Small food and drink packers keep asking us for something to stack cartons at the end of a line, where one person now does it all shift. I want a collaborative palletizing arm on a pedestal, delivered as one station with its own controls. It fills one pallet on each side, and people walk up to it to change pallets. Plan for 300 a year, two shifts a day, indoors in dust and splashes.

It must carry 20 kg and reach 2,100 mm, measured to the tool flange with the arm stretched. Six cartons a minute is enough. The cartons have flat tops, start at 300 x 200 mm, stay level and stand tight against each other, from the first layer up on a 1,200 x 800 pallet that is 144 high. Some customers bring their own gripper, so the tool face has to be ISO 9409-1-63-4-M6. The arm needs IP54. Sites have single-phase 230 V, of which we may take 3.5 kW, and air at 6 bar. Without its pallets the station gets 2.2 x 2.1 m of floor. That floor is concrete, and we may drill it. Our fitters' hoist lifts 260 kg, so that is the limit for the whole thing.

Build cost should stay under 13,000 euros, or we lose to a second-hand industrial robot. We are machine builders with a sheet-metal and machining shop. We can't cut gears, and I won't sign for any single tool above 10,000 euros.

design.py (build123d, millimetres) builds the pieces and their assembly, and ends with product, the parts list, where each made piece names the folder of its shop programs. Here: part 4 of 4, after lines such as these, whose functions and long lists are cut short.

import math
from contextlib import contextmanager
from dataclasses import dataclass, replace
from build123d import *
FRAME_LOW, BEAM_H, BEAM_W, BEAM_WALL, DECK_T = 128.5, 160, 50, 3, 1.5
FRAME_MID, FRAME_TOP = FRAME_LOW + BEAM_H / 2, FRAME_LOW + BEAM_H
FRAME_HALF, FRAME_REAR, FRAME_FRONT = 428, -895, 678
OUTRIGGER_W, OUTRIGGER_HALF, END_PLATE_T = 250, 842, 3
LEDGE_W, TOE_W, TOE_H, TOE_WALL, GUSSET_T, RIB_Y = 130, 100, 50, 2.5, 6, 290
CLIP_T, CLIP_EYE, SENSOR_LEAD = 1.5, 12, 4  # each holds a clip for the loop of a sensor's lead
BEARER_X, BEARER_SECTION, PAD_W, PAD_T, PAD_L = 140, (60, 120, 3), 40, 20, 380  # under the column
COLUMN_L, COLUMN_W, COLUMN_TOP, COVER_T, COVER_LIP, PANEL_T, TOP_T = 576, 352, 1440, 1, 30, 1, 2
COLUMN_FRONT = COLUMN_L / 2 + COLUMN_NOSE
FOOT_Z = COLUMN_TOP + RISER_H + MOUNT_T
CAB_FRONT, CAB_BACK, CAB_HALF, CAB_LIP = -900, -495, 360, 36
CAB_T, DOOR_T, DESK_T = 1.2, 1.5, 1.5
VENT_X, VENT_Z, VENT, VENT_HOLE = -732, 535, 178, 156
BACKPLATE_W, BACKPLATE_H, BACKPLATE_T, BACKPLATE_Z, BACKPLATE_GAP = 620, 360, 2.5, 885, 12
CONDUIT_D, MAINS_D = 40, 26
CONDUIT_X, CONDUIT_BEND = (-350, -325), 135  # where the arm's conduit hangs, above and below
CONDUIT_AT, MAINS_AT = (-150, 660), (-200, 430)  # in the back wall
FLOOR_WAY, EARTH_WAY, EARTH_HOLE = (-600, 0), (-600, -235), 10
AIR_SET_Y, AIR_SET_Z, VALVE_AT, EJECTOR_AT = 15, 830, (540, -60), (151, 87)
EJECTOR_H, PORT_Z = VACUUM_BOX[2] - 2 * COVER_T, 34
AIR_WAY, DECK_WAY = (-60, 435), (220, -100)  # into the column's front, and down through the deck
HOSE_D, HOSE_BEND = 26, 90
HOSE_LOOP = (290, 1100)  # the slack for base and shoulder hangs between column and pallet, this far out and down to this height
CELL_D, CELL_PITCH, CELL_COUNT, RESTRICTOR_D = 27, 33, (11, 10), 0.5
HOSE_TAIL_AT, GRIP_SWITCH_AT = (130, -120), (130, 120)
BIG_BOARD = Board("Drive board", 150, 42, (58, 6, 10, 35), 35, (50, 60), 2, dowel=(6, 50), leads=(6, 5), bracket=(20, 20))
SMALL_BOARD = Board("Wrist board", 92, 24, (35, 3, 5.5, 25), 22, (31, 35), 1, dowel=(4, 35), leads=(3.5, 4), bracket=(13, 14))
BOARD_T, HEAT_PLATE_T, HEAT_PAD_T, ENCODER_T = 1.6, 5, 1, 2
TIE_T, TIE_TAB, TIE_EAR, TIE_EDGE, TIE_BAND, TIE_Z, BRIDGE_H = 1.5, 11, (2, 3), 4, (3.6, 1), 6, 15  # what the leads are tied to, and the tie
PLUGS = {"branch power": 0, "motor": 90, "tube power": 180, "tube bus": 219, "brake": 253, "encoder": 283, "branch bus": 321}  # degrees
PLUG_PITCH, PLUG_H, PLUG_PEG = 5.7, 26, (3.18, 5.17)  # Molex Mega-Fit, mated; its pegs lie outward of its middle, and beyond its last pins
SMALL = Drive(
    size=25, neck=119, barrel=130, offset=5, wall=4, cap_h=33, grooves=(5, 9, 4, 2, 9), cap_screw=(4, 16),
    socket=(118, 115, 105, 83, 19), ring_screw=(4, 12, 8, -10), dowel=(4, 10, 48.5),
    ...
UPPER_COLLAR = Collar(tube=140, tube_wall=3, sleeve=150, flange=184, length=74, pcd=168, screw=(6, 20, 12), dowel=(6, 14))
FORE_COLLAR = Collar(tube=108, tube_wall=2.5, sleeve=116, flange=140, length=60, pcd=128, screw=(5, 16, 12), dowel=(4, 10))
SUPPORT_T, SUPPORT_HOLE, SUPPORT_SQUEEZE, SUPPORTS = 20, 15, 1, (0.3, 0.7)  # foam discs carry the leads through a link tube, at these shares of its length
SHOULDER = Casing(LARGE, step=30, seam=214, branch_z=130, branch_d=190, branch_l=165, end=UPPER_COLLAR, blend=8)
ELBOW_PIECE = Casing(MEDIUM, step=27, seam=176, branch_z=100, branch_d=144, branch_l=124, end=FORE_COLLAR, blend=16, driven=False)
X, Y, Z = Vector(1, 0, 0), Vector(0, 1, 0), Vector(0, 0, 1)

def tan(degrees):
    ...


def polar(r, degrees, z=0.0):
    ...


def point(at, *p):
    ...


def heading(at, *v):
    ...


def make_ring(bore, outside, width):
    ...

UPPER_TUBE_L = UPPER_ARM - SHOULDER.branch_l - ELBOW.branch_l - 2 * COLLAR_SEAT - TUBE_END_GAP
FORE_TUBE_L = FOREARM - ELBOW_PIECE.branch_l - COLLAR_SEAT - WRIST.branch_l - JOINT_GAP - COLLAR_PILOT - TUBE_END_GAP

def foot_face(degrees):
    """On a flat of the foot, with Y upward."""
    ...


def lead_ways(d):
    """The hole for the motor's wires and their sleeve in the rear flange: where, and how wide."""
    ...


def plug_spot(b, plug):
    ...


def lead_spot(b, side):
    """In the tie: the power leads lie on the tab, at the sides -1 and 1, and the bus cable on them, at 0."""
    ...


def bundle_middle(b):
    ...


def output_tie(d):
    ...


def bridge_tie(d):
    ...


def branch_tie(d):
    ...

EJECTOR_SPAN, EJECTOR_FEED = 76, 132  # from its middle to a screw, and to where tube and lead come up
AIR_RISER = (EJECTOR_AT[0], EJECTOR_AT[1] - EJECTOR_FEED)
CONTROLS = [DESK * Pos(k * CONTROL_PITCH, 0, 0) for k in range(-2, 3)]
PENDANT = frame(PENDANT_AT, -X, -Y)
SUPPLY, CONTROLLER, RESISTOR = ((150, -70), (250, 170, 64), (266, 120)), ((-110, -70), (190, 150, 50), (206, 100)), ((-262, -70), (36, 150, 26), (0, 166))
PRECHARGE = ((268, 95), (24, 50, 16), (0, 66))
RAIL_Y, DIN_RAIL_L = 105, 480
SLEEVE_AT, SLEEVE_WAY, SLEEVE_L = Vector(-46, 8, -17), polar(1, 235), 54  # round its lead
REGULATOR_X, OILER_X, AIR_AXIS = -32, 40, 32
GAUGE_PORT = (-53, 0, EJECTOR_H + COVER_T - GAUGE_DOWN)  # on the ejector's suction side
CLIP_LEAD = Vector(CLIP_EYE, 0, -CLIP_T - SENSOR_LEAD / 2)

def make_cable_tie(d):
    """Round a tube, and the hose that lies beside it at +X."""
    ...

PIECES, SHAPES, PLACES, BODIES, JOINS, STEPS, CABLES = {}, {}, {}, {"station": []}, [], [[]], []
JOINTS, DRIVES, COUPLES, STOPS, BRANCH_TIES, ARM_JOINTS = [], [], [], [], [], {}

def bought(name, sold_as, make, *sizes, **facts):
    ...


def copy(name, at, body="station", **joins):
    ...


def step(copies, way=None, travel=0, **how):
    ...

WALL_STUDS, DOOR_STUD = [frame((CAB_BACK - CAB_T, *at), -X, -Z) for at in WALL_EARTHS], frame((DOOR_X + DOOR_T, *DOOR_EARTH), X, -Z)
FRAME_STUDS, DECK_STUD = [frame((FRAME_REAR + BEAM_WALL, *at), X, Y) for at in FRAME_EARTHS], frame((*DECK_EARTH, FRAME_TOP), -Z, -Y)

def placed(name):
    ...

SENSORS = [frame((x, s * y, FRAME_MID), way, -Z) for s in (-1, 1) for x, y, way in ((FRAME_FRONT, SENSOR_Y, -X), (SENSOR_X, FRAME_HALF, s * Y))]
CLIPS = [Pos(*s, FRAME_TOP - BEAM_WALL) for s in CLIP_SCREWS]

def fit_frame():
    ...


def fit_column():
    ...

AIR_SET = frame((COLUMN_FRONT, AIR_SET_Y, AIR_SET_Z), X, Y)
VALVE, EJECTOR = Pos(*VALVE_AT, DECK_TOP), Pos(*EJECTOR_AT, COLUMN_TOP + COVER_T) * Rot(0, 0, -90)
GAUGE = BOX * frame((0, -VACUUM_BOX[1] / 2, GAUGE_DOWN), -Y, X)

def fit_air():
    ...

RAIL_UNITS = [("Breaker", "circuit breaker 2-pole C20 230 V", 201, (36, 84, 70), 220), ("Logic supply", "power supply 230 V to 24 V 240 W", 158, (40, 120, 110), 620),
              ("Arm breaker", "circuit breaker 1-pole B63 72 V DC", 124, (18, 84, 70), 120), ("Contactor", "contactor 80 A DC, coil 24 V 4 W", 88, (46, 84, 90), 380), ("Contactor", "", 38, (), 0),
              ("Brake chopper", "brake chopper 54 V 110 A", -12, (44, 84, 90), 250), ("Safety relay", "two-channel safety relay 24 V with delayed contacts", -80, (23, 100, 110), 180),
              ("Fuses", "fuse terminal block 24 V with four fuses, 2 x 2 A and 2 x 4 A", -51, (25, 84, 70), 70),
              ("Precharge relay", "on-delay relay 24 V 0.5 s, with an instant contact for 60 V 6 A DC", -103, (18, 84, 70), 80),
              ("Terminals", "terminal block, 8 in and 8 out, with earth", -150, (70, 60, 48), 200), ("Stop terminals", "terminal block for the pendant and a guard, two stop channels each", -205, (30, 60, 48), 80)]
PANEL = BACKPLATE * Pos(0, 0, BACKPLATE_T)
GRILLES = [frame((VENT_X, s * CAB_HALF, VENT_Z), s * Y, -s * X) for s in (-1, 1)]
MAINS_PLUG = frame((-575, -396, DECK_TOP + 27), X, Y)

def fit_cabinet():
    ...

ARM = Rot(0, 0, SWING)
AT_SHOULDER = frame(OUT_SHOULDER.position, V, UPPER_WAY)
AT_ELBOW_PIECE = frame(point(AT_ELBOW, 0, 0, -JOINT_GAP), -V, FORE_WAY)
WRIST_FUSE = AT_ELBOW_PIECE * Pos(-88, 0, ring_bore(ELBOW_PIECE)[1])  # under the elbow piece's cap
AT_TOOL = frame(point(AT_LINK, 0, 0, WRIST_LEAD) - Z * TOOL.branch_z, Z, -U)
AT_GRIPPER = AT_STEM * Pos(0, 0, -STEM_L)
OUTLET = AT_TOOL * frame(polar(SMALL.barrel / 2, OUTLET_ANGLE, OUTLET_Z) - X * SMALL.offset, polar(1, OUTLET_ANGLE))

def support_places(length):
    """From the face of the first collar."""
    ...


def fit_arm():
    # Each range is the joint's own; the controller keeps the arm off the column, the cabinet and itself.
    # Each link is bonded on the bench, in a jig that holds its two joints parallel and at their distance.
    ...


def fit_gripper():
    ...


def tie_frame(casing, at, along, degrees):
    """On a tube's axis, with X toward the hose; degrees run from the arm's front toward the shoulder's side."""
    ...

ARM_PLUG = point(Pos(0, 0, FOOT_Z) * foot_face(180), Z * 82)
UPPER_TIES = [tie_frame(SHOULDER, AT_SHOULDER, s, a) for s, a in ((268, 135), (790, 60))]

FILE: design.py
FORE_TIES = [tie_frame(ELBOW_PIECE, AT_ELBOW_PIECE, s, a) for s, a in ((222, 66), (718, 55), (746, 55))]


def fit_ties():
    # The hose slides in them, so that the loops at shoulder, elbow and wrist share their slack; it is drawn fast
    for ties, c, body, tube in ((UPPER_TIES, UPPER_COLLAR, "upper arm", "Upper tube-1"), (FORE_TIES, FORE_COLLAR, "forearm", "Forearm tube-1")):
        name = bought(f"Cable tie {c.tube}", "cable tie 8 x 550", make_cable_tie, c.tube, finish="white plastic", material="PA6", grams=6, flexible=True)
        step([copy(name, at, body, tie=tube) for at in ties], in_place="tied")
    arc = Pos(CONDUIT_X[0] + CONDUIT_BEND, 0, ARM_PLUG.Z - CONDUIT_BEND) * Rot(0, 25, 0) * Pos(-CONDUIT_BEND, 0, 0)
    for d, places in ((CONDUIT_D, [arc] + [Pos(CONDUIT_X[1], CONDUIT_AT[0], z) for z in (790, 835)]), (MAINS_D, [MAINS_PLUG * Pos(0, 0, 104)])):
        name = bought(f"Conduit band {d}", f"marker band for a {d} mm conduit", make_ring, d, d + 3, 10, finish="white plastic", material="PA6", grams=2, flexible=True)
        step([copy(name, at * Pos(0, 0, -5)) for at in places], in_place="tied")


# Cables. A way is a list of stops: body, place and direction. Only the hose, the air tubes, the conduits and the outside leads can be seen

RED, NAVY, PURPLE, BROWN, GREY, EARTH, JET, YELLOW = (f"{colour} plastic" for colour in ("#c02020", "#1c2f7a", "#6a3d9a", "#6b4226", "#77797c", "#8fb018", "#161616", "#e8b414"))


def cable(d, finish, *ways):
    CABLES.append({"d": d, "finish": finish, "through": [[body, at, way.normalized()] for stops in ways for body, at, way in stops]})


def backward(stops):
    return [(body, at, -way) for body, at, way in stops[::-1]]


def on(body, at, *stops):
    return [(body, point(at, Vector(p)), heading(at, Vector(way))) for p, way in stops]


def run(radius, *corners, body="station", at=Location()):
    """Straight from corner to corner, with bends of this radius or as wide as fit."""
    line = [Vector(c) for c in corners]
    legs = [b - a for a, b in zip(line, line[1:])]
    room = [leg.length / (1 if k in (0, len(legs) - 1) else 2) for k, leg in enumerate(legs)]
    ways = [leg.normalized() for leg in legs]
    stops = [(line[0], ways[0])]
    for k, corner in enumerate(line[1:-1]):
        a, b = ways[k:k + 2]
        half = a.get_angle(b) / 2
        back = min(radius * tan(half), room[k], room[k + 1])
        middle = [(corner + (b - a).normalized() * back * tan(half / 2), a + b)] if half > 25 else []
        stops += [(corner - a * back, a), *middle, (corner + b * back, b)]
    stops.append((line[-1], ways[-1]))
    return on(body, at, *[b for a, b in zip([None] + stops, stops) if a is None or (a[0] - b[0]).length > 0.01])


def pole(d, plug, k=0.0):
    """Where a wire meets the board; k counts poles from the plug's middle."""
    return plug_spot(d.board, plug) + polar(k * d.board.columns * PLUG_PITCH, PLUGS[plug] + 90, d.board_z + BOARD_T)


def over_to(start, end):
    """The corners of an arch that rises at start and comes down on a pole."""
    top = end.Z + PLUG_H + math.hypot(start.X - end.X, start.Y - end.Y) / 2
    return [(start.X, start.Y, top), (end.X, end.Y, top), end]


LANES = (("power", 1, RED), ("power", -1, NAVY), ("bus", 0, PURPLE))  # plug, side of the plug and of the tie, colour


def up_tube(joint, lane):
    """From the tie on the output flange to the board. The lead twists between that tie and the one on the bridge."""
    (c, at, housed, out, output), (plug, side, _) = ARM_JOINTS[joint], lane
    d = c.drive
    low, high = point(output_tie(d), lead_spot(d.board, side)), point(bridge_tie(d), lead_spot(d.board, -side))
    return on(output, out, (low - Z * (TIE_TAB - TIE_Z), Z), (low + Z * 2 * TIE_Z, Z)) + run(40, high - Z * 2 * BRIDGE_H, *over_to(high, pole(d, "tube " + plug, side / 2)), body=housed, at=at)


def down_branch(joint, lane):
    """From the board, down past its rim, through the tie on the rear flange."""
    (c, at, housed, *_), (plug, side, _) = ARM_JOINTS[joint], lane
    d = c.drive
    start, tied = pole(d, "branch " + plug, side / 2), point(branch_tie(d), lead_spot(d.board, side))
    gap = polar(d.cable_r, math.degrees(math.atan2(start.Y, start.X)) / 3, d.board_z + PLUG_H / 2)
    return backward(run(40, gap, *over_to(gap, start), body=housed, at=at)) + on(housed, at, (tied + Z * (TIE_TAB - TIE_Z), -Z), (tied - Z * TIE_BAND[0] / 2, -Z))


def in_link(b, side):
    """A lead's place in a link: off its axis, in the frame of the housing that it leaves."""
    spot = lead_spot(b, side)
    return Vector(0, spot.Y, spot.X - bundle_middle(b))


def out_of_branch(joint, lane):
    """On from that tie, and round into the branch."""
    c, at, housed, *_ = ARM_JOINTS[joint]
    d, side = c.drive, lane[1]
    tied = point(branch_tie(d), lead_spot(d.board, side)) - Z * TIE_BAND[0] / 2
    corner = in_link(d.board, side) + Vector(tied.X, 0, min(c.branch_z, d.brake_z - 16))
    return down_branch(joint, lane) + run(20, tied, corner, corner + X * 25, body=housed, at=at)[1:]


def through_supports(c, at, body, b, length, side):
    return on(body, at, *[(in_link(b, side) + Vector(c.branch_l + x + s * SUPPORT_T / 2, 0, c.branch_z), X) for x in support_places(length) for s in (-1, 1)])


def wire_joint(c, at, housed):
    """Each of the motor's wires has a crimp contact of its own."""
    d, b = c.drive, c.drive.board
    (count, wire, _), (hole, _), thin = d.wires, lead_ways(d), 3 if d.size > 25 else 2
    contacts = [Vector(x, y) * PLUG_PITCH / 2 for y in (1, -1) for x in ((-1, 1) if count > 1 else (0,))][:count]
    for k, colour in zip((-1, 0, 1), (BROWN, JET, GREY)):
        for n, contact in enumerate(contacts):
            start, end = hole + (Vector(-k, n - 1.5) * wire if count > 1 else polar(0.6 * wire, 90 + 120 * k)), pole(d, "motor", k) + contact
            edge = Vector(end.X, b.d / 2 + 11 - contact.Y, d.plate_z)
            cable(wire, colour, on(housed, at, (start - Z * (d.rear[0] + 3), Z), (start + Z, Z)), run(40, edge, *over_to(edge, end), body=housed, at=at))
    for plug, r, z in (("brake", d.brake[0] / 2, d.brake_z + 8), ("encoder", b.encoder_r + 4, d.head_z)):
        corner = polar(d.cable_r, PLUGS[plug], z)
        cable(thin, JET, run(4.5 * thin, polar(r, PLUGS[plug], z), corner, *over_to(corner, pole(d, plug)), body=housed, at=at))


def wire_arm():
    for c, at, housed, *_ in ARM_JOINTS.values():
        wire_joint(c, at, housed)
    for lane in LANES:
        plug, side, colour = lane
        thick, thin = (b.leads[plug == "bus"] for b in (BIG_BOARD, SMALL_BOARD))
        cable(thick, colour, on("station", Pos(0, 0, FOOT_Z) * foot_face(180), (X * 8 * side, -Z), (X * 8 * side - Z * 50, -Z)), up_tube("base", lane))
        cable(thick, colour, down_branch("base", lane), up_tube("shoulder", lane))
        cable(thick, colour, out_of_branch("shoulder", lane), through_supports(SHOULDER, AT_SHOULDER, "upper arm", BIG_BOARD, UPPER_TUBE_L, side), backward(out_of_branch("elbow", lane)))
        start = backward(up_tube("elbow", lane))
        if plug == "power":
            x = 4 * side
            cable(thick, colour, start, on("forearm", WRIST_FUSE, ((43, -10, 66 - x), -X), ((x, -10, 22), -Z)))
            start = on("forearm", WRIST_FUSE, ((x, 10, 22), Z), ((58, 14, 82 - x), X))
        cable(thin, colour, start, on("forearm", AT_ELBOW_PIECE, (in_link(SMALL_BOARD, side) + Vector(76, 0, ELBOW_PIECE.branch_z), X)),
              through_supports(ELBOW_PIECE, AT_ELBOW_PIECE, "forearm", SMALL_BOARD, FORE_TUBE_L, side), backward(out_of_branch("wrist", lane)))
        cable(thin, colour, backward(up_tube("wrist", lane)), backward(out_of_branch("tool", lane)))
    socket, corner = (point(AT_TOOL.inverse() * OUTLET, -Z * deep) for deep in (8, 16))
    cable(2, GREY, run(8, socket, corner, *over_to(corner, pole(SMALL, "tube bus")), body="wrist link", at=AT_TOOL))
    switch = Vector(*GRIP_SWITCH_AT, 8) - X * 35  # its lead lies in a loop on the gripper, which is the slack for a full turn each way
    cable(5, "#d8d8d4 plastic", on("wrist link", OUTLET, (Z * 26, Z)), [("wrist link", point(OUTLET, Z * 62) - Z * 60, -Z)],
          on("gripper", AT_GRIPPER, ((45, 75, 70), -Z), ((-15, 62, 8), -X), ((-115, 102, 5), Y), ((-45, 142, 5), X), (switch, X)))


def lay_hose():
    arm = lambda body, *stops: on(body, ARM, *stops)
    tied = lambda ties, c, body: [stop for at in ties for stop in on(body, at, (X * ((c.tube + HOSE_D) / 2 + 0.5), Z))]
    suction, (aside, low) = point(EJECTOR, -67, 0, PORT_Z), HOSE_LOOP
    cable(HOSE_D, "black rubber", run(HOSE_BEND, suction, (suction.X, aside, suction.Z), (suction.X, aside, low), (suction.X - 2 * HOSE_BEND, aside, low), (-110, 338, 1420)),
          on("station", Location(), ((-142, 364, 1570), (0.1, 0.1, 1))),
          arm("upper arm", ((-143, 360, 1776), (0.42, 0.08, 1)), ((-68, 374, 1908), (0.58, 0, 1))), tied(UPPER_TIES[:1], UPPER_COLLAR, "upper arm"),
          on("upper arm", tie_frame(SHOULDER, AT_SHOULDER, 530, 98), (X * 90, (0, -0.3, 1))), tied(UPPER_TIES[1:], UPPER_COLLAR, "upper arm"),
          arm("upper arm", ((275, 415, 2665), (0.6, 0.25, 0.75)), ((365, 385, 2785), (0.3, -0.7, 0.55)), ((345, 250, 2805), (-0.35, -0.8, -0.4)), ((338, 180, 2705), (0.3, -0.35, -0.9))), tied(FORE_TIES, FORE_COLLAR, "forearm"),
          arm("forearm", ((990, 155, 2333), (1, -0.25, 0.05))), arm("wrist link", ((1125, 130, 2328), (1, 0, -0.3))), arm("gripper", ((1250, 130, 2160), (0.05, 0, -1))),
          on("gripper", AT_GRIPPER, ((*HOSE_TAIL_AT, 56), -Z), ((*HOSE_TAIL_AT, 18), -Z)))
    outlet, x = point(AIR_SET, 90, 0, AIR_AXIS), COLUMN_FRONT + AIR_AXIS
    cable(10, "#1c6fb8 plastic", run(40, outlet, (x, 140, AIR_SET_Z), (x, 140, 440), point(VALVE, 20, 0, 150), point(VALVE, 20, 0, 100)))
    cable(10, JET, run(40, point(VALVE, -20, 0, 100), (VALVE_AT[0] - 20, AIR_WAY[0], AIR_WAY[1] + 4), (AIR_RISER[0], AIR_WAY[0], AIR_WAY[1] + 4), (*AIR_RISER, 900),
                       point(EJECTOR, EJECTOR_FEED, 0, PORT_Z), point(EJECTOR, 59, 0, PORT_Z)))
    port, back = Vector(GAUGE_PORT), point(EJECTOR.inverse() * GAUGE, -6, 0, -20)
    cable(4, "#1c6fb8 plastic", run(14, back, back - Y * 14, (port.X - 20, back.Y - 14, port.Z), port - X * 20, port, at=EJECTOR))


def wire_cabinet():
    panel = lambda *p: point(PANEL, *p)
    unit = {name: (x, size) for name, _, x, size, _ in RAIL_UNITS if size}
    top = lambda name, dx, z: Vector(unit[name][0] + dx, RAIL_Y + unit[name][1][1] / 2, z)
    foot = lambda name, dx, z: Vector(unit[name][0] + dx, RAIL_Y - unit[name][1][1] / 2, z)
    edge = lambda case, side, x, z: Vector(x, case[0][1] + side * case[1][1] / 2, z)
    second = RAIL_UNITS[4][2] - RAIL_UNITS[3][2]  # from one contactor to the other

    def link(d, colour, a, b, y):
        """Two terminals, by a run along the panel at the height y."""
        cable(d, colour, run(4.5 * d, a, (a.X, y, a.Z), (b.X, y, b.Z), b, at=PANEL))

    def from_desk(d, colour, k, start, end):
        cable(d, colour, run(4.5 * d, point(CONTROLS[k], start), point(CONTROLS[k], start - Z * 45), panel(end + Y * 75), panel(end)))

    # Mains
    gland, switch = Vector(CAB_BACK, *MAINS_AT), Vector(12, 0, -60 - DESK_T)
    turn = point(MAINS_PLUG, Z * 92)
    cable(MAINS_D, "black rubber", on("station", Location(), (turn, X), (turn + X * 20, X), ((-385, -380, 356), (0.75, 0.33, 0.55)), ((-335, -290, 412), (-0.03, 1, 0.3)), ((-362, -226, 426), (-0.7, 0.7, 0.12)), ((-432, *MAINS_AT), -X), (gland, -X)))
    cable(10, JET, run(45, gland, (-640, *MAINS_AT), (-640, MAINS_AT[0], 1120), point(CONTROLS[0], switch - Z * 80), point(CONTROLS[0], switch)))
    from_desk(8, JET, 0, Vector(-12, 0, -60 - DESK_T), top("Breaker", 0, 25))
    link(4, BROWN, foot("Breaker", 9, 20), edge(SUPPLY, 1, 255, 20), 39)
    link(4, NAVY, foot("Breaker", -9, 34), edge(SUPPLY, 1, 240, 34), 39)
    link(4, JET, foot("Breaker", 0, 44), foot("Logic supply", 4, 70), 28)
    to_door, to_rail, to_frame, mains_lug, door_lug, frame_lug, to_deck, deck_lug = (point(at, 20, 0, 4) for at in (*WALL_STUDS, DOOR_STUD, *FRAME_STUDS, DECK_STUD))
    cable(4, EARTH, run(18, gland + Z * 8, (-560, MAINS_AT[0], MAINS_AT[1] + 8), (-560, mains_lug.Y, 480), (mains_lug.X, mains_lug.Y, 480), mains_lug))
    cable(4, EARTH, on("door", Location(), (door_lug, -Z), (door_lug + Vector(45, 20, -70), X - Z)), on("station", Location(), ((-770, -260, 440), X)),
          run(18, (-620, to_door.Y, 505), (to_door.X, to_door.Y, 505), to_door))
    cable(4, EARTH, run(18, to_frame, to_frame - Z * 100, (*EARTH_WAY, 400), (*EARTH_WAY, frame_lug.Z), frame_lug + Vector(80, 50, 0), frame_lug + Y * 50, frame_lug))
    cable(4, EARTH, run(18, to_deck, to_deck + Y * 30, deck_lug - Y * 30, deck_lug))
    rail = foot("Terminals", -22, 16)
    cable(4, EARTH, run(18, to_rail, to_rail - Z * 40, to_rail + Vector(-95, 0, -40), (to_rail.X - 95, to_rail.Y, panel(rail).Z - 42),
                        panel(rail + Vector(0, -42, 70)), panel(rail - Y * 42), panel(rail)))

    # 48 V, through its breaker and both contactors, past the chopper to the arm; the precharge lies across the second contactor
    inlet = lambda dx, dy, z: Vector(-CONDUIT_AT[0] + dx, CONDUIT_AT[1] - BACKPLATE_Z + dy, z)
    cable(6, RED, run(30, edge(SUPPLY, 1, unit["Arm breaker"][0], 30), foot("Arm breaker", 0, 30), at=PANEL))
    link(6, RED, top("Arm breaker", 0, 30), top("Contactor", -8, 30), 180)
    link(6, RED, foot("Contactor", 0, 30), foot("Contactor", second, 30), 34)
    link(6, RED, top("Contactor", second, 30), top("Brake chopper", 0, 30), 180)
    link(3, RED, foot("Contactor", 12, 10), edge(PRECHARGE, -1, PRECHARGE[0][0], 10), 28)
    link(3, RED, edge(PRECHARGE, 1, PRECHARGE[0][0], 14), top("Precharge relay", -4, 14), 186)
    link(3, RED, top("Precharge relay", 4, 20), top("Contactor", second + 12, 20), 172)
    plus = foot("Brake chopper", 17, 34)
    cable(6, RED, run(27, plus, (plus.X, inlet(0, 0, 0).Y, 34), inlet(-8, 0, 34), inlet(-8, 0, -20), at=PANEL))
    cable(6, NAVY, run(27, edge(SUPPLY, -1, inlet(8, 0, 0).X, 34), inlet(8, 0, 34), inlet(8, 0, -20), at=PANEL))
    cable(5, PURPLE, run(22, edge(CONTROLLER, -1, -30, 20), (-30, inlet(0, -10, 0).Y, 20), inlet(0, -10, 20), inlet(0, -10, -20), at=PANEL))
    link(5, NAVY, foot("Brake chopper", 0, 60), edge(SUPPLY, 1, 45, 60), 39)
    link(5, GREY, top("Brake chopper", -14, 8), edge(RESISTOR, 1, RESISTOR[0][0], 8), 176)
    upper, lower = CONDUIT_X
    cable(CONDUIT_D, "black rubber", run(CONDUIT_BEND, ARM_PLUG, (upper, 0, ARM_PLUG.Z), (upper, 0, 1270), (lower, CONDUIT_AT[0], 950), (lower, *CONDUIT_AT), (CAB_BACK + 6, *CONDUIT_AT)))

    # 24 V and the stop circuit
    link(4, RED, top("Logic supply", -8, 42), top("Fuses", 0, 42), 186)
    cable(3, RED, run(14, foot("Fuses", 3, 8), edge(CONTROLLER, 1, unit["Fuses"][0] + 3, 8), at=PANEL))
    link(3, RED, foot("Fuses", -3, 15), foot("Safety relay", 0, 15), 30)
    link(3, RED, foot("Fuses", -9, 8), foot("Safety relay", -6, 8), 30)
    boards = foot("Fuses", 9, 15)
    cable(3, RED, run(14, boards, (boards.X, 38, boards.Z), (8, 38, boards.Z), (8, inlet(0, 10, 0).Y, boards.Z), inlet(-5, 10, boards.Z), inlet(-5, 10, -20), at=PANEL))
    link(3, GREY, foot("Safety relay", 5, 40), foot("Precharge relay", -4, 40), 38)
    link(3, GREY, foot("Precharge relay", 4, 46), foot("Contactor", second - 12, 46), 24)
    link(3, GREY, foot("Safety relay", -5, 54), foot("Contactor", -12, 54), 38)
    link(3, GREY, foot("Safety relay", -5, 28), edge(CONTROLLER, 1, -125, 28), 30)
    safe = foot("Safety relay", 5, 23)
    cable(3, YELLOW, run(14, safe, (safe.X, 38, safe.Z), (15, 38, safe.Z), (15, inlet(0, 10, 0).Y, safe.Z), inlet(0, 10, safe.Z), inlet(0, 10, -20), at=PANEL))
    for name, dx, z in (("Terminals", 0, 16), ("Stop terminals", 8, 36)):
        cable(6, GREY, run(30, foot(name, dx, z), edge(CONTROLLER, 1, unit[name][0] + dx, z), at=PANEL))
    from_desk(5, YELLOW, 1, -Z * 42, top("Safety relay", 0, 56))
    link(5, YELLOW, top("Stop terminals", 0, 36), top("Safety relay", -5, 36), 180)
    from_desk(4, YELLOW, 2, -Z * 42, top("Safety relay", 0, 20))
    for k in (3, 4):
        from_desk(4, GREY, k, -Z * 42, top("Terminals", 20 * (k - 3), 16))

    # Leads that come up through the floor, and the fan's
    def to_controller(k, *corners):
        rise, end = polar(7, 60 * k) + Vector(FLOOR_WAY), edge(CONTROLLER, -1, -60 - 22 * k, 36)
        cable(SENSOR_LEAD, GREY, run(18, *corners, (rise.X, rise.Y, corners[-1][2]), (rise.X, rise.Y, 450), panel(end - Y * 150), panel(end)))

    behind_column = -BEARER_X - 100
    for k, at in enumerate(SENSORS):
        turn, s = point(at, -Z * OUTRIGGER_W / 2), math.copysign(1, at.position.Y)
        y, z = (8 * s, FRAME_MID) if k % 2 else (3 * s, FRAME_MID + 3)
        eye = point(CLIPS[s > 0], CLIP_LEAD)
        loop = [] if k % 2 else [turn + Y * 90 * s, eye + Y * 50 * s, eye - Y * 50 * s, turn - Y * 90 * s]
        to_controller(k, point(at, -Z * 45), turn, *loop, (turn.X, y, z), (behind_column, y, z))
    down = lambda s: [(DECK_WAY[0], DECK_WAY[1] + 3 * s, 370), (DECK_WAY[0], DECK_WAY[1] + 3 * s, FRAME_MID - 5), (DECK_WAY[0], 3 * s, FRAME_MID - 5), (behind_column, 3 * s, FRAME_MID - 5)]
    coil = point(VALVE, -96, 0, 106)
    to_controller(4, coil, (coil.X, AIR_WAY[0], AIR_WAY[1] - 7), (DECK_WAY[0], AIR_WAY[0], AIR_WAY[1] - 7), *down(-1))
    gauge, drop = point(GAUGE, -Z * 33), AIR_RISER[1] - 7.5
    to_controller(5, point(GAUGE, -Z * 20), gauge, (gauge.X, drop, gauge.Z), (AIR_RISER[0], drop, COLUMN_TOP + 30), (AIR_RISER[0], drop, 1300), *down(1))
    hang, low, end = FRAME_REAR - LEDGE_W - 8, FRAME_LOW - 18, foot("Stop terminals", -8, 36)  # the rest of the pendant's 5 m lead is coiled under the deck, and is left out
    cable(7, GREY, on("door", PENDANT, (SLEEVE_AT + SLEEVE_WAY * SLEEVE_L, SLEEVE_WAY)), on("station", Location(), ((-995, 175, 400), (-0.15, 0, -1))),
          run(32, (hang, 125, 215), (hang, 30, low), (FRAME_REAR, 10, low), (*FLOOR_WAY, low), (*FLOOR_WAY, 450), panel(end - Y * 370), panel(end)))
    end = edge(CONTROLLER, -1, -45, 44)
    cable(4, JET, run(20, point(GRILLES[0], 0, VENT_HOLE / 2 - 1.5, -50), point(GRILLES[0], 0, VENT_HOLE / 2 + 25, -50), panel(end - Y * 104), panel(end)))


# Supply rails
#   230 V 16 A: mains plug, main switch, breaker C20, then both supplies. Earth goes to a stud of its own in the back wall. From three more there,
#       one wire each goes to the door, to the frame (and from its second stud to the deck), and to the earth terminal on the rail, which earths
#       the backplate and the supplies' cases.
#   48 V 62 A: motor supply, breaker B63, two contactors in series, conduit, arm plug, then from board to board: four cores of 2.5 mm2 a pole as far
#       as the 30 A fuse in the forearm, and two of 2 mm2 behind it, each core in a contact of its own. The controller shares the supply's power among
#       the axes. The chopper stays on the arm's side of the contactors, and at 54 V puts 5.8 kW into the brake resistor; a stop returns 2.1 kW an axis, and about 400 J.
#   Precharge: the first contactor closes on an open circuit. The precharge relay then charges the boards' 3.4 mF through 10 ohm (4.8 A, 34 ms), and after
#       0.5 s closes the second contactor on 2 V, or about 50 A. The relay hangs on that contactor's channel, so the resistor drops out with it.
#   24 V 10 A: logic supply, then four fuses: 4 A for the controller with pendant, fan, valve and sensors; 2 A for the safety relay and the coils;
#       4 A for the safe 24 V; 2 A for the boards, by the red wire and the bus cable. Each wrist board passes it on through a 0.5 A resettable fuse.
#   Safe 24 V, 3 A: from the safety relay's delayed contacts, by the yellow wire and the bus cable. It feeds the brakes and enables the gate drivers.
#   12 V 1 A, 5 V 1 A and 3.3 V: made on each drive board from 48 V, or from 24 V when that is off, for gate drivers, encoder, processor and bus.
# Who drives what
#   Motors (60, 60, 25, 13 and 13 A rated; 77, 77, 44, 22 and 22 A peak; 41 V at full speed; gears at 75 %): each its own board's three-phase bridge,
#       by wires through the rear flange, one to each plug contact of 23 A: four a phase of 12 AWG in base and shoulder, four of 16 AWG in the elbow, one of 14 AWG in the wrists.
#   Brakes: that board's brake switch, from the safe 24 V, by a two-core lead. A suppressor in series with the freewheel diode takes the coil's current
#       down against 24 V, so a brake closes in about 30 ms. If the safe 24 V fails, a capacitor keeps the gate drivers enabled for 0.1 s more,
#       and the motor holds the arm until then. No brake is opened unless its motor carries the arm.
#   Encoders: that board's encoder plug, by a six-core lead. The boards talk to the controller over the CAN pair in the purple bus cable.
#   Grip switch: the tool board's spare bus plug, behind its 0.5 A fuse, by the lead socket and the pale lead.
#   Pallet sensors, vacuum gauge, valve and fan: the controller's inputs and outputs, each by its own lead.
#   Pendant: the stop terminals, and on to the controller. Start and pause buttons: the terminals, and on to the controller's inputs.
#   Stop buttons: the desk's and the pendant's, and a guard or scanner if there is one, lie in series in both channels of the safety relay, by the
#       yellow leads. It gives the drives time to stop, then drops both contactors and the safe 24 V. The valve is open without power, so the load stays held.
#   Reset, the button beside the stop: the safety relay's reset input. To free someone, the arm is reset and led by hand while its motors carry it;
#       without power it can be pushed round against the base's brake, with about 470 N at full reach.
# The bus cable, the arm's power leads, the mains cord and the leads to fan, brakes, resistor, coils, buttons and sensors have several cores and are drawn as one


def lay_cables():
    wire_arm()
    lay_hose()
    wire_cabinet()

if __name__ == "__main__":
    for stage in (fit_frame, fit_column, fit_air, fit_cabinet, fit_arm, fit_gripper, fit_ties, lay_cables):
        stage()
    assembly = Compound(children=[
        *placed("Outrigger"),  # Outrigger
        *placed("Diaphragm"),  # Diaphragm
        *placed("Side rail"),  # Side rail
        *placed("Clinch nut M6"),  # Clinch nut M6
        *placed("Bearer"),  # Bearer
        *placed("Column pad"),  # Column pad
        *placed("Rear beam"),  # Rear beam
        *placed("Ledge"),  # Ledge
        *placed("Rear gusset"),  # Rear gusset
        *placed("Rear rib"),  # Rear rib
        *placed("End plate"),  # End plate
        *placed("Toe"),  # Toe
        *placed("Toe gusset"),  # Toe gusset
        *placed("Thin nut M20"),  # Thin nut M20
        *placed("Foot sleeve"),  # Foot sleeve
        *placed("Earth stud"),  # Earth stud
        *placed("Earth lug"),  # Earth lug
        *placed("Lock washer"),  # Lock washer
        *placed("Nut M6"),  # Nut M6

        *placed("Levelling foot"),  # Levelling foot
        *placed("Foot sole"),  # Foot sole
        *placed("Pallet sensor"),  # Pallet sensor
        *placed("Sensor nut"),  # Sensor nut
        *placed("Button screw M6x12"),  # Button screw M6x12
        *placed("Lead clip"),  # Lead clip
        *placed("Grommet 24x3"),  # Grommet 24x3
        *placed("Deck"),  # Deck
        *placed("Button screw M6x10"),  # Button screw M6x10
        *placed("Grommet 24x1.5"),  # Grommet 24x1.5
        *placed("Column sole"),  # Column sole
        *placed("Column post"),  # Column post
        *placed("Post gusset"),  # Post gusset
        *placed("Column head"),  # Column head
        *placed("Column front"),  # Column front
        *placed("Clinch nut M5"),  # Clinch nut M5
        *placed("Column back"),  # Column back
        *placed("Column top"),  # Column top
        *placed("Grommet 30x1"),  # Grommet 30x1
        *placed("Grommet 24x2"),  # Grommet 24x2
        *placed("Cap screw M16x30"),  # Cap screw M16x30
        *placed("Column panel"),  # Column panel
        *placed("Button screw M5x8"),  # Button screw M5x8
        *placed("Riser"),  # Riser
        *placed("Mounting plate"),  # Mounting plate
        *placed("Dowel 10x50"),  # Dowel 10x50
        *placed("Foot seal"),  # Foot seal
        *placed("Arm foot"),  # Arm foot
        *placed("Cap screw M16x120"),  # Cap screw M16x120
        *placed("Nameplate"),  # Nameplate
        *placed("Arm socket"),  # Arm socket
        *placed("Cap screw M4x12"),  # Cap screw M4x12
        *placed("Arm plug"),  # Arm plug
        *placed("Air set"),  # Air set
        *placed("Air knob"),  # Air knob
        *placed("Air bowl"),  # Air bowl
        *placed("Air cock"),  # Air cock
        *placed("Valve"),  # Valve
        *placed("Valve coil"),  # Valve coil
        *placed("Vacuum tray"),  # Vacuum tray
        *placed("Ejector"),  # Ejector
        *placed("Button screw M5x12"),  # Button screw M5x12
        *placed("Grommet 32x1"),  # Grommet 32x1
        *placed("Grommet 16x1"),  # Grommet 16x1
        *placed("Vacuum box"),  # Vacuum box
        *placed("Vacuum gauge"),  # Vacuum gauge
        *placed("Panel nut"),  # Panel nut
        *placed("Grommet 10x1"),  # Grommet 10x1
        *placed("Button screw M4x8"),  # Button screw M4x8
        *placed("Cabinet back"),  # Cabinet back
        *placed("Hinge side"),  # Hinge side
        *placed("Lock side"),  # Lock side
        *placed("Desk"),  # Desk
        *placed("Clinch nut M4"),  # Clinch nut M4
        *placed("Standoff M5x12"),  # Standoff M5x12
        *placed("Gland M50"),  # Gland M50
        *placed("Gland nut M50"),  # Gland nut M50
        *placed("Gland M32"),  # Gland M32
        *placed("Gland nut M32"),  # Gland nut M32
        *placed("Grommet 24x1.2"),  # Grommet 24x1.2
        *placed("Grommet 10x1.2"),  # Grommet 10x1.2
        *placed("Backplate"),  # Backplate
        *placed("Motor supply"),  # Motor supply
        *placed("Controller"),  # Controller
        *placed("Brake resistor"),  # Brake resistor
        *placed("Precharge resistor"),  # Precharge resistor
        *placed("Rail"),  # Rail
        *placed("Button screw M4x6"),  # Button screw M4x6
        *placed("Breaker"),  # Breaker
        *placed("Logic supply"),  # Logic supply
        *placed("Arm breaker"),  # Arm breaker
        *placed("Contactor"),  # Contactor
        *placed("Brake chopper"),  # Brake chopper
        *placed("Safety relay"),  # Safety relay
        *placed("Fuses"),  # Fuses
        *placed("Precharge relay"),  # Precharge relay
        *placed("Terminals"),  # Terminals
        *placed("Stop terminals"),  # Stop terminals
        *placed("Inlet grille"),  # Inlet grille
        *placed("Fan"),  # Fan
        *placed("Outlet grille"),  # Outlet grille
        *placed("Main switch"),  # Main switch
        *placed("Main switch body"),  # Main switch body
        *placed("Stop head"),  # Stop head
        *placed("Stop body"),  # Stop body
        *placed("Push button"),  # Push button
        *placed("Door seal"),  # Door seal
        *placed("Mains plug"),  # Mains plug
        *placed("Door"),  # Door
        *placed("Door leaf"),  # Door leaf
        *placed("Fixed leaf"),  # Fixed leaf
        *placed("Sunk screw M4x8"),  # Sunk screw M4x8
        *placed("Hook"),  # Hook
        *placed("Lock body"),  # Lock body
        *placed("Lock insert"),  # Lock insert
        *placed("Lock tongue"),  # Lock tongue
        *placed("Pendant"),  # Pendant
        *placed("Pendant face"),  # Pendant face
        *placed("Pendant bezel"),  # Pendant bezel
        *placed("Pendant screen"),  # Pendant screen
        *placed("Pendant stop plate"),  # Pendant stop plate
        *placed("Pendant stop"),  # Pendant stop
        *placed("Pendant key"),  # Pendant key
        *placed("Base housing"),  # Base housing
        *placed("Motor can 50"),  # Motor can 50
        *placed("Stator 50"),  # Stator 50
        *placed("Motor shaft 50"),  # Motor shaft 50
        *placed("Rotor 50"),  # Rotor 50
        *placed("Bearing 6811 outer"),  # Bearing 6811 outer
        *placed("Bearing 6811 inner"),  # Bearing 6811 inner
        *placed("Circlip 52"),  # Circlip 52
        *placed("Wave spring 72"),  # Wave spring 72
        *placed("Rear flange 50"),  # Rear flange 50
        *placed("Wire sleeve 50"),  # Wire sleeve 50
        *placed("Dowel 6x50"),  # Dowel 6x50
        *placed("Sunk screw M4x16"),  # Sunk screw M4x16
        *placed("Lip seal 52x72"),  # Lip seal 52x72
        *placed("Key 4x4x14"),  # Key 4x4x14
        *placed("Base brake"),  # Base brake
        *placed("Base brake disc"),  # Base brake disc
        *placed("Cap screw M4x30"),  # Cap screw M4x30
        *placed("Motor encoder ring 50"),  # Motor encoder ring 50
        *placed("Set screw M3x8"),  # Set screw M3x8
        *placed("Brim seal 50"),  # Brim seal 50
        *placed("O-ring 50"),  # O-ring 50
        *placed("Flexspline 50"),  # Flexspline 50
        *placed("Outer race 50"),  # Outer race 50
        *placed("Inner race 50"),  # Inner race 50
        *placed("Spline seal 50"),  # Spline seal 50
        *placed("Cap screw M8x65"),  # Cap screw M8x65
        *placed("Circular spline 50"),  # Circular spline 50
        *placed("Wave generator 50"),  # Wave generator 50
        *placed("Circlip 48"),  # Circlip 48
        *placed("Output flange 50"),  # Output flange 50
        *placed("Lip seal 45x62"),  # Lip seal 45x62
        *placed("Dowel 8x16"),  # Dowel 8x16
        *placed("Cable tube 50"),  # Cable tube 50
        *placed("Cap screw M8x50"),  # Cap screw M8x50
        *placed("Tie bracket 150"),  # Tie bracket 150
        *placed("Button screw M3x6"),  # Button screw M3x6
        *placed("Pillar M6x35"),  # Pillar M6x35
        *placed("Heat plate 150"),  # Heat plate 150
        *placed("Encoder 50"),  # Encoder 50
        *placed("Output encoder ring 50"),  # Output encoder ring 50
        *placed("Set screw M3x3"),  # Set screw M3x3
        *placed("Edge bush 50"),  # Edge bush 50
        *placed("Heat pad 150"),  # Heat pad 150
        *placed("Drive board"),  # Drive board
        *placed("Pillar M3x15"),  # Pillar M3x15
        *placed("Tie bridge 150"),  # Tie bridge 150
        *placed("Lead tie 150"),  # Lead tie 150
        *placed("Button screw M3x8"),  # Button screw M3x8
        *placed("Sunk screw M8x20"),  # Sunk screw M8x20
        *placed("Black band 50"),  # Black band 50
        *placed("Shoulder housing"),  # Shoulder housing
        *placed("Brake 50"),  # Brake 50
        *placed("Brake disc 50"),  # Brake disc 50
        *placed("Collar 140"),  # Collar 140
        *placed("Dowel 6x14"),  # Dowel 6x14
        *placed("Cap screw M6x20"),  # Cap screw M6x20
        *placed("Upper tube"),  # Upper tube
        *placed("Lead support 140"),  # Lead support 140
        *placed("Dowel 6x10"),  # Dowel 6x10
        *placed("Elbow housing"),  # Elbow housing
        *placed("Motor can 40"),  # Motor can 40
        *placed("Stator 40"),  # Stator 40
        *placed("Motor shaft 40"),  # Motor shaft 40
        *placed("Rotor 40"),  # Rotor 40
        *placed("Bearing 6809 outer"),  # Bearing 6809 outer
        *placed("Bearing 6809 inner"),  # Bearing 6809 inner
        *placed("Circlip 42"),  # Circlip 42
        *placed("Wave spring 58"),  # Wave spring 58
        *placed("Rear flange 40"),  # Rear flange 40
        *placed("Wire sleeve 40"),  # Wire sleeve 40
        *placed("Sunk screw M4x12"),  # Sunk screw M4x12
        *placed("Lip seal 42x58"),  # Lip seal 42x58
        *placed("Key 3x3x12"),  # Key 3x3x12
        *placed("Brake 40"),  # Brake 40
        *placed("Brake disc 40"),  # Brake disc 40
        *placed("Motor encoder ring 40"),  # Motor encoder ring 40
        *placed("Brim seal 40"),  # Brim seal 40
        *placed("O-ring 40"),  # O-ring 40
        *placed("Flexspline 40"),  # Flexspline 40
        *placed("Outer race 40"),  # Outer race 40
        *placed("Inner race 40"),  # Inner race 40
        *placed("Spline seal 40"),  # Spline seal 40
        *placed("Cap screw M6x50"),  # Cap screw M6x50
        *placed("Circular spline 40"),  # Circular spline 40
        *placed("Wave generator 40"),  # Wave generator 40
        *placed("Circlip 38"),  # Circlip 38
        *placed("Output flange 40"),  # Output flange 40
        *placed("Lip seal 35x50"),  # Lip seal 35x50
        *placed("Cable tube 40"),  # Cable tube 40
        *placed("Cap screw M6x40"),  # Cap screw M6x40
        *placed("Encoder 40"),  # Encoder 40
        *placed("Output encoder ring 40"),  # Output encoder ring 40
        *placed("Edge bush 40"),  # Edge bush 40
        *placed("Band 50"),  # Band 50
        *placed("Elbow piece"),  # Elbow piece
        *placed("Wrist fuse"),  # Wrist fuse
        *placed("Collar 108"),  # Collar 108
        *placed("Dowel 4x10"),  # Dowel 4x10
        *placed("Cap screw M5x16"),  # Cap screw M5x16
        *placed("Forearm tube"),  # Forearm tube
        *placed("Lead support 108"),  # Lead support 108
        *placed("Wrist housing"),  # Wrist housing
        *placed("Motor can 25"),  # Motor can 25
        *placed("Stator 25"),  # Stator 25
        *placed("Motor shaft 25"),  # Motor shaft 25
        *placed("Rotor 25"),  # Rotor 25
        *placed("Bearing 6806 outer"),  # Bearing 6806 outer
        *placed("Bearing 6806 inner"),  # Bearing 6806 inner
        *placed("Circlip 28"),  # Circlip 28
        *placed("Wave spring 42"),  # Wave spring 42
        *placed("Rear flange 25"),  # Rear flange 25
        *placed("Wire sleeve 25"),  # Wire sleeve 25
        *placed("Dowel 4x35"),  # Dowel 4x35
        *placed("Sunk screw M3x10"),  # Sunk screw M3x10
        *placed("Lip seal 28x42"),  # Lip seal 28x42
        *placed("Brake 25"),  # Brake 25
        *placed("Brake disc 25"),  # Brake disc 25
        *placed("Cap screw M3x25"),  # Cap screw M3x25
        *placed("Motor encoder ring 25"),  # Motor encoder ring 25
        *placed("Brim seal 25"),  # Brim seal 25
        *placed("O-ring 25"),  # O-ring 25
        *placed("Flexspline 25"),  # Flexspline 25
        *placed("Outer race 25"),  # Outer race 25
        *placed("Inner race 25"),  # Inner race 25
        *placed("Spline seal 25"),  # Spline seal 25
        *placed("Cap screw M4x35"),  # Cap screw M4x35
        *placed("Circular spline 25"),  # Circular spline 25
        *placed("Wave generator 25"),  # Wave generator 25
        *placed("Circlip 24"),  # Circlip 24
        *placed("Output flange 25"),  # Output flange 25
        *placed("Lip seal 22x32"),  # Lip seal 22x32
        *placed("Cable tube 25"),  # Cable tube 25
        *placed("Tie bracket 92"),  # Tie bracket 92
        *placed("Pillar M3x25"),  # Pillar M3x25
        *placed("Heat plate 92"),  # Heat plate 92
        *placed("Encoder 25"),  # Encoder 25
        *placed("Output encoder ring 25"),  # Output encoder ring 25
        *placed("Edge bush 25"),  # Edge bush 25
        *placed("Heat pad 92"),  # Heat pad 92
        *placed("Wrist board"),  # Wrist board
        *placed("Tie bridge 92"),  # Tie bridge 92
        *placed("Lead tie 92"),  # Lead tie 92
        *placed("Wrist collar"),  # Wrist collar
        *placed("Band 25"),  # Band 25
        *placed("Sunk screw M6x16"),  # Sunk screw M6x16
        *placed("Band 40"),  # Band 40
        *placed("Wrist link"),  # Wrist link
        *placed("Tail cap"),  # Tail cap
        *placed("Seal band 25"),  # Seal band 25
        *placed("Tool housing"),  # Tool housing
        *placed("Lead socket"),  # Lead socket
        *placed("Cap gasket 50"),  # Cap gasket 50
        *placed("Cap 50"),  # Cap 50
        *placed("Cap screw M5x25"),  # Cap screw M5x25
        *placed("Cap gasket 40"),  # Cap gasket 40
        *placed("Cap 40"),  # Cap 40
        *placed("Cap gasket 25"),  # Cap gasket 25
        *placed("Cap 25"),  # Cap 25
        *placed("Cap screw M4x16"),  # Cap screw M4x16
        *placed("Tool flange"),  # Tool flange
        *placed("Black band 25"),  # Black band 25
        *placed("Stem"),  # Stem
        *placed("Vacuum chamber"),  # Vacuum chamber
        *placed("Hose tail"),  # Hose tail
        *placed("Grip switch"),  # Grip switch
        *placed("Sealing washer"),  # Sealing washer
        *placed("Cap screw M6x30"),  # Cap screw M6x30
        *placed("Chamber gasket"),  # Chamber gasket
        *placed("Cell plate"),  # Cell plate
        *placed("Foam pad"),  # Foam pad
        *placed("Cable tie 140"),  # Cable tie 140
        *placed("Cable tie 108"),  # Cable tie 108
        *placed("Conduit band 40"),  # Conduit band 40
        *placed("Conduit band 26"),  # Conduit band 26
    ])

    product = {
        "name": "Collaborative palletizing station, 20 kg at 2,100 mm",
        "yearly": 300,
        "pieces": PIECES,
        "bodies": BODIES,
        "joins": JOINS,
        "joints": JOINTS,
        "stops": STOPS,
        "couples": COUPLES,
        "drives": DRIVES,
        "tools": [{"on": "Foam pad-1", "at": PLACES["Foam pad"][0].position, "payload_kg": 20}],
        "cables": CABLES,
        "order": STEPS[0],
        "show": [{"move": {"base": -78, "shoulder": 10, "elbow": -10, "wrist": 0, "tool": 45}, "seconds": 1.2},
                 {"move": {"base": -78, "shoulder": 55, "elbow": -20, "wrist": -35, "tool": 90}, "seconds": 1.1},
                 {"move": {"base": -60, "shoulder": 5, "elbow": -15, "wrist": 10, "tool": 90}, "seconds": 1.1},
                 {"move": {"base": 105, "shoulder": 15, "elbow": -25, "wrist": 10, "tool": -90}, "seconds": 2.2},
                 {"move": {"base": 105, "shoulder": 50, "elbow": -30, "wrist": -20, "tool": -90}, "seconds": 1.0},
                 {"move": {"base": 0, "shoulder": 0, "elbow": 0, "wrist": 0, "tool": 0}, "seconds": 1.4}],
        "spec": {"grams": 260000, "volts": 230, "watts": 3500, "ip": 54, "mates": [["Tool flange-1", "PCD 63"]],
                 "flows": [{"of": "air", "bar": 0.6, "in": PLACES["Foam pad"][0].position + heading(AT_GRIPPER, 0, CELL_PITCH / 2, 2), "out": point(AT_GRIPPER, *HOSE_TAIL_AT, 10), "bore": 0.5}]},
    }
